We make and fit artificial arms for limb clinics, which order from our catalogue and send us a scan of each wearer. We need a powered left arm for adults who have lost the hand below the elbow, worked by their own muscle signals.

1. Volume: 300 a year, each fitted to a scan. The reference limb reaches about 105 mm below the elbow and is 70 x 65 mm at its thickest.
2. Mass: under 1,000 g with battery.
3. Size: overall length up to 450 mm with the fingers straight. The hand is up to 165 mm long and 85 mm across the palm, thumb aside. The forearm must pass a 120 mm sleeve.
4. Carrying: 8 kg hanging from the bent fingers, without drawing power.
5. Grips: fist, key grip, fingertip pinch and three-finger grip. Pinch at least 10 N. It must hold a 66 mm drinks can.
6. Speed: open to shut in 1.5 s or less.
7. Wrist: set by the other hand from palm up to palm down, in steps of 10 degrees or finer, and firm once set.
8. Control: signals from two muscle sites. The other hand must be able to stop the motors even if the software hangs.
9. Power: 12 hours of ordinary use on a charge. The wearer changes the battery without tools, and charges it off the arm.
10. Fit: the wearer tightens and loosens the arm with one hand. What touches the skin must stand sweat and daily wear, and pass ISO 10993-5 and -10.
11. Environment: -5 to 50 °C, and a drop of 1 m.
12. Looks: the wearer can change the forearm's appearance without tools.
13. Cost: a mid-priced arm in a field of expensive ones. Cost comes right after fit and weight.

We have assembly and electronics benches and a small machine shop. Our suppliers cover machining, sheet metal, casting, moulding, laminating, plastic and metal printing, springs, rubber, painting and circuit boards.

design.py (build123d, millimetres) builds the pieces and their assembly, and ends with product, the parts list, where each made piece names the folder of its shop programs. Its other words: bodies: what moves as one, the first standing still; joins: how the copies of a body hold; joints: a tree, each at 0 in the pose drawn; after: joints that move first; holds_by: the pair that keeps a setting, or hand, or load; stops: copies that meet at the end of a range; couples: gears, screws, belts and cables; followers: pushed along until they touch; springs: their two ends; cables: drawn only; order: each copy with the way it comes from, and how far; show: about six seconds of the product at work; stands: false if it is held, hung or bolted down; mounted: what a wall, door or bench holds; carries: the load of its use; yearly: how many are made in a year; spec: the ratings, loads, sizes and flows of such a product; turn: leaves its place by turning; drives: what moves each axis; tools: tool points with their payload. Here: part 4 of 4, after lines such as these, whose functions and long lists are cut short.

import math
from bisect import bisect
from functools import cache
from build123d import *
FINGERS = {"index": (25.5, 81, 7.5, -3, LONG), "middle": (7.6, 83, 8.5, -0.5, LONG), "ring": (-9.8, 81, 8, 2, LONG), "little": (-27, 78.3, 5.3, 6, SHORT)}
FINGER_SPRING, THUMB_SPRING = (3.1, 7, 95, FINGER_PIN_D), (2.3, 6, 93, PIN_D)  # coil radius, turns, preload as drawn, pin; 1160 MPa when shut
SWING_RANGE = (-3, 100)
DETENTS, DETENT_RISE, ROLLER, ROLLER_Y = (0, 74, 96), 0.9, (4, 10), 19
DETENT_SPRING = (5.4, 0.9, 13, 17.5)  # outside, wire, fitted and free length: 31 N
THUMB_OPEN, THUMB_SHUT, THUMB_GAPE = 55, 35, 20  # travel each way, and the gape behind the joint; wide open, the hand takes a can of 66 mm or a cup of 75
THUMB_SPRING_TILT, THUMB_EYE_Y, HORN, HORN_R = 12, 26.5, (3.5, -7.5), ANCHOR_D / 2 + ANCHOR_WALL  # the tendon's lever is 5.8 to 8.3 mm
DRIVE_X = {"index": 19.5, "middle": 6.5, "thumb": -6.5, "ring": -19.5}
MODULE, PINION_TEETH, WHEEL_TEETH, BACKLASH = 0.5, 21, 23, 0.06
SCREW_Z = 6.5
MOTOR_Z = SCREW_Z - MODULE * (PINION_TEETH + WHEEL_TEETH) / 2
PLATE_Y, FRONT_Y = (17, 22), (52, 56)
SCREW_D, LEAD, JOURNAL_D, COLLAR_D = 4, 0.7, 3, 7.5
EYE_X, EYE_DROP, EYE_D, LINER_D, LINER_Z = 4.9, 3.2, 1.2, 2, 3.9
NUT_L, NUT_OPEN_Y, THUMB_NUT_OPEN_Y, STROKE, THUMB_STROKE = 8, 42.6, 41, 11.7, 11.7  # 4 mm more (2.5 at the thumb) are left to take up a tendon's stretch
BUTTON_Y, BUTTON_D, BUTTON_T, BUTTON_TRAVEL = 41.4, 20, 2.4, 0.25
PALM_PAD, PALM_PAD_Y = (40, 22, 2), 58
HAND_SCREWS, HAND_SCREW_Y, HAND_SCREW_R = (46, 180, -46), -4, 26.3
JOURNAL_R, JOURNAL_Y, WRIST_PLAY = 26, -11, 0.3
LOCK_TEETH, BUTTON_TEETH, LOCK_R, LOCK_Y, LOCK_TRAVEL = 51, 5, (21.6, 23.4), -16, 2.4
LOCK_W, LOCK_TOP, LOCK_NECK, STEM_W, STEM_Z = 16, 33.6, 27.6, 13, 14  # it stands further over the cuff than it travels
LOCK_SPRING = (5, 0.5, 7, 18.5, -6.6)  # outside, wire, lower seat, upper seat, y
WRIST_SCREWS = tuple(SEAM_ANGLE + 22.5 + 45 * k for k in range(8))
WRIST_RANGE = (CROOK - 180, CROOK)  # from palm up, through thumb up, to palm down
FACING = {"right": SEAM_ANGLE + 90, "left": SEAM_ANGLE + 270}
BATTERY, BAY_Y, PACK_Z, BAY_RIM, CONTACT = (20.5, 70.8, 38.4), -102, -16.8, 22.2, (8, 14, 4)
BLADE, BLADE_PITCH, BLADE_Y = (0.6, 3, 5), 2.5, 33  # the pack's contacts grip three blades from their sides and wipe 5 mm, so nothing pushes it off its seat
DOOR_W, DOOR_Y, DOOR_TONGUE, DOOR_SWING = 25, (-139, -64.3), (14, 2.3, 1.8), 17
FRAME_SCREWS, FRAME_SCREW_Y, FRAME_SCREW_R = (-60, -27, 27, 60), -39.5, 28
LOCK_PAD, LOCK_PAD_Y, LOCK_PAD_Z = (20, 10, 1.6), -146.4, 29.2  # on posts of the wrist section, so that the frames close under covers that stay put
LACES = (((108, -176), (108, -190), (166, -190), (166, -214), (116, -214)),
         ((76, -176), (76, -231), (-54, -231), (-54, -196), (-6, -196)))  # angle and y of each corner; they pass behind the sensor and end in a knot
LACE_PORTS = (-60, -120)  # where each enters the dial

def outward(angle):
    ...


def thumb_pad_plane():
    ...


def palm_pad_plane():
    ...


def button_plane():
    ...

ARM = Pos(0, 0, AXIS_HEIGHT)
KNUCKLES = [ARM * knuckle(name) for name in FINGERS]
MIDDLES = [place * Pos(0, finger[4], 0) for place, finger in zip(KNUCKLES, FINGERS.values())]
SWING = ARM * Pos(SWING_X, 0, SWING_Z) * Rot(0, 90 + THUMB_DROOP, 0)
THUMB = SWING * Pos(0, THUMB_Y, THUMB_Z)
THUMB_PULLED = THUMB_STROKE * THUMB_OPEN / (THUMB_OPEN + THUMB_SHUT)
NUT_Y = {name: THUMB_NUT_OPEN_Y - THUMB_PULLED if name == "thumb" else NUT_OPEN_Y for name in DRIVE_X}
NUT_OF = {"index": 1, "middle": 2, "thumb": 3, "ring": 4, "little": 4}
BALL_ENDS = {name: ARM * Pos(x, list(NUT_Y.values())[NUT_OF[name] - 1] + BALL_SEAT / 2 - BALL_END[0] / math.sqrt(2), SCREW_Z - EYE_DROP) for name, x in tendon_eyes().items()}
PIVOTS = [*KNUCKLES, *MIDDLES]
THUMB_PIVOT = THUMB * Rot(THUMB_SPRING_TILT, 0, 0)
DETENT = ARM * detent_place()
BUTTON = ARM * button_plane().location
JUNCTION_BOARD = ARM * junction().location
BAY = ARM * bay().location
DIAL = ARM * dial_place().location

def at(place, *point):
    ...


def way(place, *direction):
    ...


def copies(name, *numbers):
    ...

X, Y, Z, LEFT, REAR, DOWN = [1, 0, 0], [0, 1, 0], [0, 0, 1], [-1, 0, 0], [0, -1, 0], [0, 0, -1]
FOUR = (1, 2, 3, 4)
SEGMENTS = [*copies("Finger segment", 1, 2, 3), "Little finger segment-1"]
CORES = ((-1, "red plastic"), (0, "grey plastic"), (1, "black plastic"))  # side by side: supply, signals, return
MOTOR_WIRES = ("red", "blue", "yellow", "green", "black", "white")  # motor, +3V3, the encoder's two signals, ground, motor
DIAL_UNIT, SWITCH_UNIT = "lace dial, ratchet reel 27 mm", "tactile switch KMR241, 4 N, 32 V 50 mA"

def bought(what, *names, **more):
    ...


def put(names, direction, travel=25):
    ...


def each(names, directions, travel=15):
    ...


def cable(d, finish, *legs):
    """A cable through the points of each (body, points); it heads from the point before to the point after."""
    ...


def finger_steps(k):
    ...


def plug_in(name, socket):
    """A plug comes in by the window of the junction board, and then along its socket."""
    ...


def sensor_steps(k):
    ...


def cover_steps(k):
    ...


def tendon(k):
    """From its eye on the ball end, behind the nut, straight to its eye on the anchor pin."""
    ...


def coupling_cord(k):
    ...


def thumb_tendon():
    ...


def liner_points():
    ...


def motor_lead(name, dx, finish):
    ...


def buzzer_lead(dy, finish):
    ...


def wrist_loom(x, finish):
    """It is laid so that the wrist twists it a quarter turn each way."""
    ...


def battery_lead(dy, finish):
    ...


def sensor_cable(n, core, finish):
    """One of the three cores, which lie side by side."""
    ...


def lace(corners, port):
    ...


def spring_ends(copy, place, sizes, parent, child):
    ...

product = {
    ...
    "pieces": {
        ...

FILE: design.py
        **bought("JST SH plug SHR-02V, 2-way 1 A", "Vibration plug", material="PA6", finish="white plastic", grams=0.05),
        **bought("JST SH socket SM03B-SRSS-TB, 3-way 1 A", "Sensor socket", material="PA6", finish="white plastic", grams=0.1),
        **bought("JST SH plug SHR-03V, 3-way 1 A", "Sensor plug", material="PA6", finish="white plastic", grams=0.06),
        **bought("JST PH socket S8B-PH-SM4-TB, 8-way 2 A a pin", "Loom socket", material="PA6", finish="white plastic", grams=0.8),
        **bought("JST PH plug PHR-8, 8-way 2 A a pin", "Loom plug", material="PA6", finish="white plastic", grams=0.4),
        **bought("JST PH socket S4B-PH-SM4-TB, 4-way 2 A a pin", "Battery socket", material="PA6", finish="white plastic", grams=0.5),
        **bought("JST PH plug PHR-4, 4-way 2 A a pin", "Battery plug", material="PA6", finish="white plastic", grams=0.2),
        **bought(SWITCH_UNIT, "Switch", material="PA6", finish="black plastic", grams=0.03), **bought(SWITCH_UNIT, "Switch plunger", material="PA6", finish="black plastic", grams=0.003),
        **bought("coin vibration motor 10 x 2.7, 3 V 0.2 W", "Vibration motor", material="steel", finish="steel", grams=1),
        **bought("Li-ion battery pack in a keyed hard case, 2S 18650, 7.4 V 2.6 Ah, with protection circuit, thermistor, blade receptacle and pull tab", "Battery", material="ABS", finish="#27477d plastic", grams=98),
        **bought(f"battery blade connector, 3 blades at {BLADE_PITCH} mm, 7 A", "Battery connector", material="PA6", finish="black plastic", grams=0.8),
        **bought(DIAL_UNIT, "Dial base", "Dial knob", material="PC", finish="#1c1c1c plastic", grams=4),
        **bought(f"self-adhesive interlocking pad {LOCK_PAD[0]} x {LOCK_PAD[1]}, mushroom fastener", "Interlocking pad", material="PA6", finish="black plastic", grams=0.1),
    },
    "bodies": {
        "forearm": ["Socket wrist section-1"],
        "hand": ["Palm-1", "Back plate-1", "Right side cover-1", "Left side cover-1", "Palm pad-1", "Motor plate-1", "Front plate-1", "Main board-1", "Switch-1", "Vibration motor-1",
                 "Vibration socket-1", "Vibration plug-1", "Loom socket-1", "Loom plug-1", "Wrist rotor-1", "Wrist retainer-1", "Lock spring-1", "Detent spring-1", "Button stop-1",
                 *copies("Pivot pin", 2, 3), *copies("Button stop screw", 1, 2), *copies("Motor screw", *range(1, 9)),
                 *(copy for name in ("Hand screw", "Hand insert", "Retainer screw", "Board screw") for copy in copies(name, 1, 2, 3)),
                 *(copy for name in ("Back plate screw", "Knuckle block", "Cord pin", "Knuckle screw", "Torsion spring", "Gearmotor", "Thrust bearing housing ring", "Rear bearing outer ring",
                                     "Front bearing outer ring", "Guide rod", "Insert", "Motor block screw", "Motor socket", "Motor plug") for copy in copies(name, *FOUR))],
        **{f"{name} finger": [SEGMENTS[k], f"Torsion spring-{k + 5}", *copies("Finger pin", k + 1, k + 5), *(f"{piece}-{k + 1}" for piece in ("Tendon guide", "Guide screw", "Knuckle cap", "Cap screw", "Anchor pin"))]
           for k, name in enumerate(FINGERS)},
        **{f"{name} fingertip": [f"{piece}-{k + 1}" for piece in ("Fingertip", "Finger pad", "Tendon screw")] for k, name in enumerate(FINGERS)},
        **{f"{name} nut": [f"Drive nut-{k + 1}", *(f"Ball end-{n + 1}" for n, digit in enumerate(BALL_ENDS) if NUT_OF[digit] == k + 1)] for k, name in enumerate(DRIVE_X)},
        **{f"{name} screw": [f"{piece}-{k + 1}" for piece in ("Lead screw", "Thrust bearing shaft ring", "Rear bearing inner ring", "Front bearing inner ring", "E-clip")] for k, name in enumerate(DRIVE_X)},
        **{f"{name} motor": [f"Gearmotor shaft-{k + 1}", f"Pinion-{k + 1}"] for k, name in enumerate(DRIVE_X)},
        "thumb base": ["Thumb base-1", "Thumb spring-1"], "thumb": ["Thumb tip-1", "Thumb pad-1", "Pivot pin-1", "Thumb anchor pin-1"], "detent": ["Detent roller-1"],
        "lock button": ["Lock button-1"], "button": ["Button-1", "Button tip-1", "Switch plunger-1"], "dial": ["Dial knob-1"],
    },
    "joins": [
        *([pin, SEGMENTS[n - 1], "press"] for n in FOUR for pin in (f"Finger pin-{n}", f"Finger pin-{n + 4}", f"Anchor pin-{n}")),
        *([f"Cord pin-{n}", f"Knuckle block-{n}", "press"] for n in FOUR),
        ["Thumb anchor pin-1", "Thumb tip-1", "press"], ["Pivot pin-1", "Thumb tip-1", "press"], ["Pivot pin-2", "Palm-1", "press"], ["Pivot pin-3", "Palm-1", "press"], ["Button tip-1", "Button-1", "glue"],
        *([f"Finger pad-{n}", f"Fingertip-{n}", "glue"] for n in FOUR), ["Thumb pad-1", "Thumb tip-1", "glue"], ["Palm pad-1", "Palm-1", "glue"], ["Vibration motor-1", "Palm-1", "glue"],
        ["Right side cover-1", "Back plate-1", "glue"], ["Left side cover-1", "Back plate-1", "glue"],
        *([f"{piece}-{n}", f"Lead screw-{n}", "press"] for n in FOUR for piece in ("Thrust bearing shaft ring", "Rear bearing inner ring", "Front bearing inner ring")),
        *([f"{piece}-{n}", mate, "press"] for n in FOUR for piece, mate in (("Thrust bearing housing ring", "Motor plate-1"), ("Rear bearing outer ring", "Motor plate-1"), ("Front bearing outer ring", "Front plate-1"))),
        *([f"E-clip-{n}", f"Lead screw-{n}", "snap"] for n in FOUR), *([f"Pinion-{n}", f"Gearmotor shaft-{n}", "glue"] for n in FOUR),
        *([f"Guide rod-{n}", "Motor plate-1", "glue"] for n in FOUR),
        *([f"Insert-{n}", "Palm-1" if n < 5 else "Right frame-1" if n < 7 else "Left frame-1", "press"] for n in range(1, 9)), *([insert, "Palm-1", "press"] for insert in copies("Hand insert", 1, 2, 3)),
        *([part, "Main board-1", "solder"] for part in (*copies("Motor socket", *FOUR), "Loom socket-1", "Vibration socket-1", "Switch-1")),
        *([f"{kind} plug-{n}", f"{kind} socket-{n}", "press"] for kind, count in (("Motor", 4), ("Loom", 2), ("Vibration", 1), ("Battery", 1), ("Sensor", 2)) for n in range(1, count + 1)),
        *([part, "Junction board-1", "solder"] for part in ("Loom socket-2", "Battery socket-1", *copies("Sensor socket", 1, 2))),
        ["Battery connector-1", "Socket wrist section-1", "glue"],
        ["Battery pad-1", "Battery door-1", "glue"], ["Battery door-1", "Socket wrist section-1", "snap"],
        *([part, f"Sensor enclosure-{n}", "glue"] for n in (1, 2) for part in (f"Sensor cover-{n}", f"Sensor potting-{n}", *copies("Electrode", 3 * n - 2, 3 * n - 1, 3 * n))),
        *(join for n in FOUR for side in [("Right", "Left")[n > 2]] for join in (
            [f"Cover pin insert-{n}", f"{side} frame-1", "glue"], [f"{side} forearm cover-1", f"Cover pin insert-{n}", "snap"])),
        *([f"Interlocking pad-{n}", mate, "glue"] for n, mate in zip(FOUR, ("Socket wrist section-1", "Socket wrist section-1", "Right elbow cover-1", "Left elbow cover-1"))),
    ],
    "joints": [
        {"name": "wrist", "type": "hinge", "on": "forearm", "moves": "hand", "at": at(ARM, 0, JOURNAL_Y, 0), "axis": Y, "range": list(WRIST_RANGE), "after": {"wrist lock": LOCK_TRAVEL}, "holds_by": ["Lock button-1", "Wrist base-1"]},
        {"name": "wrist lock", "type": "slide", "on": "hand", "moves": "lock button", "at": at(ARM, 0, -3.5, LOCK_TOP), "axis": DOWN, "range": [0, LOCK_TRAVEL]},
        *(joint for k, name in enumerate(FINGERS) for joint in (
            {"name": f"{name} knuckle", "type": "hinge", "on": "hand", "moves": f"{name} finger", "at": at(KNUCKLES[k]), "axis": way(KNUCKLES[k], *LEFT), "range": [0, 90]},
            {"name": f"{name} middle joint", "type": "hinge", "on": f"{name} finger", "moves": f"{name} fingertip", "at": at(MIDDLES[k]), "axis": way(MIDDLES[k], *LEFT), "range": [0, 90]})),
        {"name": "thumb swing", "type": "hinge", "on": "hand", "moves": "thumb base", "at": at(SWING, 0, THUMB_EYE_Y, 0), "axis": Y, "range": list(SWING_RANGE), "holds_by": ["Detent roller-1", "Thumb base-1"]},
        {"name": "thumb detent", "type": "slide", "on": "hand", "moves": "detent", "at": at(DETENT), "axis": LEFT, "range": [0, DETENT_RISE]},
        {"name": "thumb flexion", "type": "hinge", "on": "thumb base", "moves": "thumb", "at": at(THUMB), "axis": way(THUMB, *LEFT), "range": [-THUMB_OPEN, THUMB_SHUT]},
        *(joint for name, x in DRIVE_X.items() for joint in (
            {"name": f"{name} nut", "type": "slide", "on": "hand", "moves": f"{name} nut", "at": at(ARM, x, NUT_Y[name], SCREW_Z), "axis": REAR,
             "range": [-THUMB_PULLED, THUMB_STROKE - THUMB_PULLED] if name == "thumb" else [0, STROKE]},
            {"name": f"{name} screw", "type": "hinge", "on": "hand", "moves": f"{name} screw", "at": at(ARM, x, PLATE_Y[0], SCREW_Z), "axis": Y},
            {"name": f"{name} motor", "type": "hinge", "on": "hand", "moves": f"{name} motor", "at": at(ARM, x, PLATE_Y[1], MOTOR_Z), "axis": Y})),
        {"name": "button", "type": "slide", "on": "hand", "moves": "button", "at": at(BUTTON), "axis": list(-button_plane().z_dir), "range": [0, BUTTON_TRAVEL], "holds_by": ["Switch plunger-1", "Switch-1"]},
        {"name": "dial", "type": "hinge", "on": "forearm", "moves": "dial", "at": at(DIAL), "axis": way(DIAL, *Z), "holds_by": ["Dial knob-1", "Dial base-1"]},
    ],
    "stops": [*({"joint": "wrist", "at": end, "between": ["Wrist retainer-1", "Wrist base-1"]} for end in WRIST_RANGE),
              *({"joint": "thumb flexion", "at": end, "between": ["Thumb tip-1", "Thumb base-1"]} for end in (-THUMB_OPEN, THUMB_SHUT)),
              {"joint": "wrist lock", "at": LOCK_TRAVEL, "between": ["Lock button-1", "Wrist rotor-1"]}],
    "followers": [{"joint": "thumb detent", "between": ["Detent roller-1", "Thumb base-1"], "toward": -1}],
    "couples": [
        *({"follows": f"{name} nut", "drive": f"{name} knuckle", "ratio": STROKE / 90, "cable": True} for name in ("index", "middle", "ring")),
        {"follows": "thumb nut", "drive": "thumb flexion", "ratio": THUMB_STROKE / (THUMB_OPEN + THUMB_SHUT), "cable": True},
        {"follows": "little knuckle", "drive": "ring nut", "ratio": 90 / STROKE, "cable": True},
        *({"follows": f"{name} middle joint", "drive": f"{name} knuckle", "ratio": 1, "cable": True} for name in FINGERS),  # by the coupling cord, which the middle joint's spring and a load on the pad both keep taut
        *(couple for k, name in enumerate(DRIVE_X) for couple in (
            {"follows": f"{name} screw", "drive": f"{name} nut", "ratio": 360 / LEAD, "between": [f"Lead screw-{k + 1}", f"Drive nut-{k + 1}"]},
            {"follows": f"{name} motor", "drive": f"{name} screw", "ratio": -WHEEL_TEETH / PINION_TEETH, "between": [f"Pinion-{k + 1}", f"Lead screw-{k + 1}"]})),
    ],
    # A gearmotor's 21 mNm rated and 46 mNm at its bridge's limit pull with 44 and 96 N, after the friction of screw and nut; the screws lock themselves, so there is no brake.
    # The torques are those on the shortest lever (5.2 mm at a finger, 5.8 at the thumb), less the springs. Ring and little finger get half each, and the thumb's sheath takes 40%.
    # In the pinch, with the index finger at 57 degrees, its lever is 8.1 mm, and it presses on the thumb's pad with up to 11 N.
    "drives": [{"joint": joint, "by": [f"Gearmotor-{NUT_OF[name]}", f"Gearmotor shaft-{NUT_OF[name]}"], "rated": rated, "peak": peak, "speed": speed}
               for name, joint, rated, peak, speed in (("index", "index knuckle", 0.21, 0.48, 76), ("middle", "middle knuckle", 0.21, 0.48, 76), ("ring", "ring knuckle", 0.1, 0.23, 76),
                                                       ("thumb", "thumb flexion", 0.14, 0.32, 76))],
    "tools": [{"on": "Palm pad-1", "at": at(ARM * palm_pad_plane().location, 0, 0, PALM_PAD[2]), "payload_kg": 8}],  # the load hangs in a hook grip, on the locked screws
    "springs": [
        *(spring_ends(f"Torsion spring-{k + 1}", PIVOTS[k], FINGER_SPRING, *ends)
          for k, ends in enumerate([*(("hand", f"{name} finger") for name in FINGERS), *((f"{name} finger", f"{name} fingertip") for name in FINGERS)])),
        spring_ends("Thumb spring-1", THUMB_PIVOT, THUMB_SPRING, "thumb base", "thumb"),
        {"copy": "Detent spring-1", "from": ["hand", at(DETENT, 0, 0, ROLLER[0] / 2 + DETENT_SPRING[2])], "to": ["detent", at(DETENT, 0, 0, ROLLER[0] / 2)]},
        {"copy": "Lock spring-1", "from": ["hand", at(ARM, 0, LOCK_SPRING[4], LOCK_SPRING[2])], "to": ["lock button", at(ARM, 0, LOCK_SPRING[4], LOCK_SPRING[3])]},
    ],
    # Rails. VBAT: the 2S pack, 7.4 V, 3.7 A with all four motors stalled, through its protection, the battery connector, the junction board and the loom
    #   (two pins and two 0.2 mm2 wires each way) to the main board's fuse. VM: VBAT behind the power switch, for the bridges and the regulator.
    #   +3V3: the main board's regulator, 150 mA, for the radio module, encoders, sensors and feedback.
    # Motors: one bridge of a DRV8833 each, limited to 0.9 A, by the red and the white wire of a six-way lead; the four between them are the encoder's.
    #   Each bridge's shunt is read, through a filter, by an analogue input of its own: 0.22 V an ampere, 0.7 mA a count. The current gives the tendon's pull, and so the grip.
    # Muscle sensors: a three-core cable each, down its frame's channel to its plug on the junction board, then by the loom to two analogue inputs.
    # Vibration motor: a low-side switch on the main board.
    # Button: while it is down it holds the bridges asleep through a diode; held for 1.5 s it makes the on/off chip cut VM, whatever the firmware does. There is no brake.
    "cables": [
        *(tendon(k) for k in range(4)), *(coupling_cord(k) for k in range(4)), thumb_tendon(),
        cable(LINER_D, "white hose", ("hand", liner_points())),  # coiled Bowden sheath with a PTFE liner, on a shoulder at each end
        *(motor_lead(name, 2.5 - k, f"{colour} plastic") for name in DRIVE_X for k, colour in enumerate(MOTOR_WIRES)),
        buzzer_lead(-0.5, "red plastic"), buzzer_lead(0.5, "black plastic"),
        *(wrist_loom(2 * k, finish) for k, finish in CORES),
        battery_lead(-1, "red plastic"), battery_lead(1, "black plastic"),
        *(sensor_cable(n, k, finish) for n in range(2) for k, finish in CORES),
        *map(lace, LACES, LACE_PORTS),
    ],
    # Tendons and cords are pre-stretched and made to length in a jig. Their eyes are locked (Brummel) splices with buried tails, round a ball end or a pin; nothing is crimped.
    # The tendons hang from their nuts when the motor block goes in; each front eye is drawn out by its window and pinned to its finger, which is held bent over its keyway.
    # The thumb's tendon is threaded through its sheath and the base, and is spliced round its pin with the thumb wide open.
    # To home, the controller shuts each digit in turn on its stop, until the motor draws 0.3 A (30 N, against 0.1 A running free), and counts the stroke back on the encoder;
    # this takes up what the tendon has stretched, and no nut runs into a plate.
    # Leads and lace are threaded with the pieces that they end on; the steel machine screws get thread lock.
    # Lead screws, guide rods, spur gears and thrust bearings are greased with PTFE grease as the motor block is built.
    "order": [
        {"put": ["Palm-1"]}, put(copies("Insert", *FOUR), Z, 40), *each(copies("Hand insert", 1, 2, 3), map(outward, HAND_SCREWS)),
        put("Palm pad-1", palm_pad_plane().z_dir), put("Vibration motor-1", Z, 60),
        {"group": "thumb", "steps": [{"put": ["Thumb base-1"]}, put("Thumb spring-1", way(THUMB_PIVOT, *Y)),
                                     {"group": "thumb tip", "steps": [{"put": ["Thumb tip-1"]}, put("Thumb anchor pin-1", way(THUMB, *X))]},
                                     put("@thumb tip", way(THUMB_PIVOT, *Y)), put("Pivot pin-1", way(THUMB, *X)),
                                     put("Thumb pad-1", way(THUMB * thumb_pad_plane().location, *DOWN))]},
        put("Detent spring-1", X, 40), put("Detent roller-1", X), put("@thumb", outward(125), 30), put("Pivot pin-2", REAR, 30), put("Pivot pin-3", Y, 20),
        {"group": "motor block", "steps": [
            {"put": ["Motor plate-1"]}, *(put([f"Gearmotor-{n}", f"Gearmotor shaft-{n}"], Y) for n in FOUR), put(copies("Motor screw", *range(1, 9)), REAR), put(copies("Pinion", *FOUR), REAR),
            *(put([f"Rear bearing inner ring-{n}", f"Rear bearing outer ring-{n}"], REAR) for n in FOUR),
            *(put([f"Thrust bearing shaft ring-{n}", f"Thrust bearing housing ring-{n}"], REAR) for n in FOUR), put(copies("Lead screw", *FOUR), REAR, 60),
            put(copies("Drive nut", *FOUR), Y, 30), put(copies("Ball end", *FOUR, 5), REAR, 3), put(copies("Guide rod", *FOUR), Y, 50), put("Front plate-1", Y),
            *(put([f"Front bearing inner ring-{n}", f"Front bearing outer ring-{n}"], Y) for n in FOUR), put(copies("E-clip", *FOUR), Z)]},
        put("@motor block", Z, 50), put(copies("Motor block screw", *FOUR), Z, 30),
        *(step for k, name in enumerate(FINGERS) for step in (finger_steps(k), put(f"@{name} finger", Z, 30))), put(copies("Knuckle screw", *FOUR), Z),
        {"group": "main board", "steps": [{"put": ["Main board-1"]}, put([*copies("Motor socket", *FOUR), "Loom socket-1", "Vibration socket-1"], Z), put(["Switch-1", "Switch plunger-1"], Z),
                                          put("Loom plug-1", REAR, 10)]},
        {"put": ["@main board"], "path": [[0, 0.4, 0], [0, 0, 30]]}, put(copies("Board screw", 1, 2, 3), Z),
        {"put": copies("Motor plug", *FOUR), "path": [[0, 3.2, 0], [0, 0, 25]]}, {"put": ["Vibration plug-1"], "path": [[-4.2, 0, 0], [0, 0, 25]]},
        {"group": "back cover", "steps": [{"put": ["Back plate-1"]}, put(["Right side cover-1", "Left side cover-1"], DOWN), *each(("Button-1", "Button tip-1", "Button stop-1"), [way(BUTTON, *DOWN)] * 3),
                                          put(copies("Button stop screw", 1, 2), way(BUTTON, *DOWN))]},
        put("@back cover", Z, 30), put(copies("Back plate screw", *FOUR), Z),
        {"group": "socket", "steps": [
            {"put": ["Socket wrist section-1"]}, put("Battery connector-1", way(BAY, *Z), 60),
            {"group": "junction board", "steps": [{"put": ["Junction board-1"]}, put(["Loom socket-2", "Battery socket-1", *copies("Sensor socket", 1, 2)], way(JUNCTION_BOARD, *Z))]},
            put("@junction board", way(JUNCTION_BOARD, *Z)), put(copies("Junction screw", 1, 2), way(JUNCTION_BOARD, *Z)), plug_in("Battery plug-1", "battery"),
            {"group": "wrist", "steps": [{"put": ["Wrist rotor-1"]}, {"group": "lock", "steps": [{"put": ["Lock button-1"]}, put("Lock spring-1", DOWN)]}, put("@lock", Y),
                                         put("Wrist base-1", REAR), put("Wrist retainer-1", REAR), put(copies("Retainer screw", 1, 2, 3), REAR)]},
            put("@wrist", Y, 30), *each(copies("Wrist screw", *range(1, 9)), map(outward, WRIST_SCREWS))]},
        put("@socket", REAR, 30), *each(copies("Hand screw", 1, 2, 3), map(outward, HAND_SCREWS)),
        plug_in("Loom plug-2", "loom"),  # it has passed the wrist's bore edgewise
        put("Socket elbow section-1", REAR, 30),
        *(step for k, (side, facing) in enumerate(FACING.items()) for step in (
            put(f"{side.title()} frame-1", outward(facing), 60), *each(copies("Frame screw", *range(4 * k + 1, 4 * k + 5)), [outward(facing + a) for a in FRAME_SCREWS]), *sensor_steps(k))),
        put(["Dial base-1", "Dial knob-1"], way(DIAL, *Z)), put(copies("Dial screw", 1, 2), way(DIAL, *Z)),
        put("Battery-1", way(BAY, *Z), 60), {"group": "door", "steps": [{"put": ["Battery door-1"]}, put("Battery pad-1", way(BAY, *DOWN))]},
        {"put": ["@door"], "turn": {"at": at(BAY, 0, DOOR_Y[0], BAY_RIM + DOOR_TONGUE[2]), "axis": way(BAY, *X), "angle": DOOR_SWING}, "path": [way(BAY, 0, 4, 1.2), way(BAY, 0, 0, 25)]},
        *cover_steps(0), *cover_steps(1),
    ],
    "show": [
        {"move": {"wrist lock": LOCK_TRAVEL}, "seconds": 0.2}, {"move": {"wrist": 8 * 360 / LOCK_TEETH, "thumb swing": DETENTS[1], "thumb flexion": -THUMB_OPEN}, "seconds": 0.8},
        {"move": {"index knuckle": 22, "middle knuckle": 22, "ring knuckle": 22, "thumb flexion": -45}, "seconds": 0.4},
        {"move": {"wrist": 21 * 360 / LOCK_TEETH, "thumb flexion": 0}, "seconds": 0.8}, {"move": {"wrist lock": 0, "index knuckle": 56}, "seconds": 0.5},
        {"move": {"index knuckle": 35, "middle knuckle": 35}, "seconds": 0.3}, {"move": {"thumb swing": DETENTS[2]}, "seconds": 0.3}, {"move": {"index knuckle": 56, "middle knuckle": 56}, "seconds": 0.4},
        {"move": {"index knuckle": 22, "middle knuckle": 22, "wrist lock": LOCK_TRAVEL}, "seconds": 0.5}, {"move": {"wrist": 0, "thumb swing": 0}, "seconds": 1},
        {"move": {"wrist lock": 0, "index knuckle": 85, "middle knuckle": 85, "ring knuckle": 85}, "seconds": 0.9}, {"move": {"index knuckle": 0, "middle knuckle": 0, "ring knuckle": 0}, "seconds": 1.2},
    ],
    "stands": False,
    "mounted": ["Socket elbow section-1"],  # on the wearer's limb
    "carries": [{"on": ["Palm-1"], "newtons": 80}, {"on": ["Wrist base-1"], "newtons": 100}],
    "spec": {"grams": 860, "volts": 7.4, "watts": 1.2, "run_hours": 12, "use": "worn", "celsius": [-5, 50], "drop_mm": 1000},
}
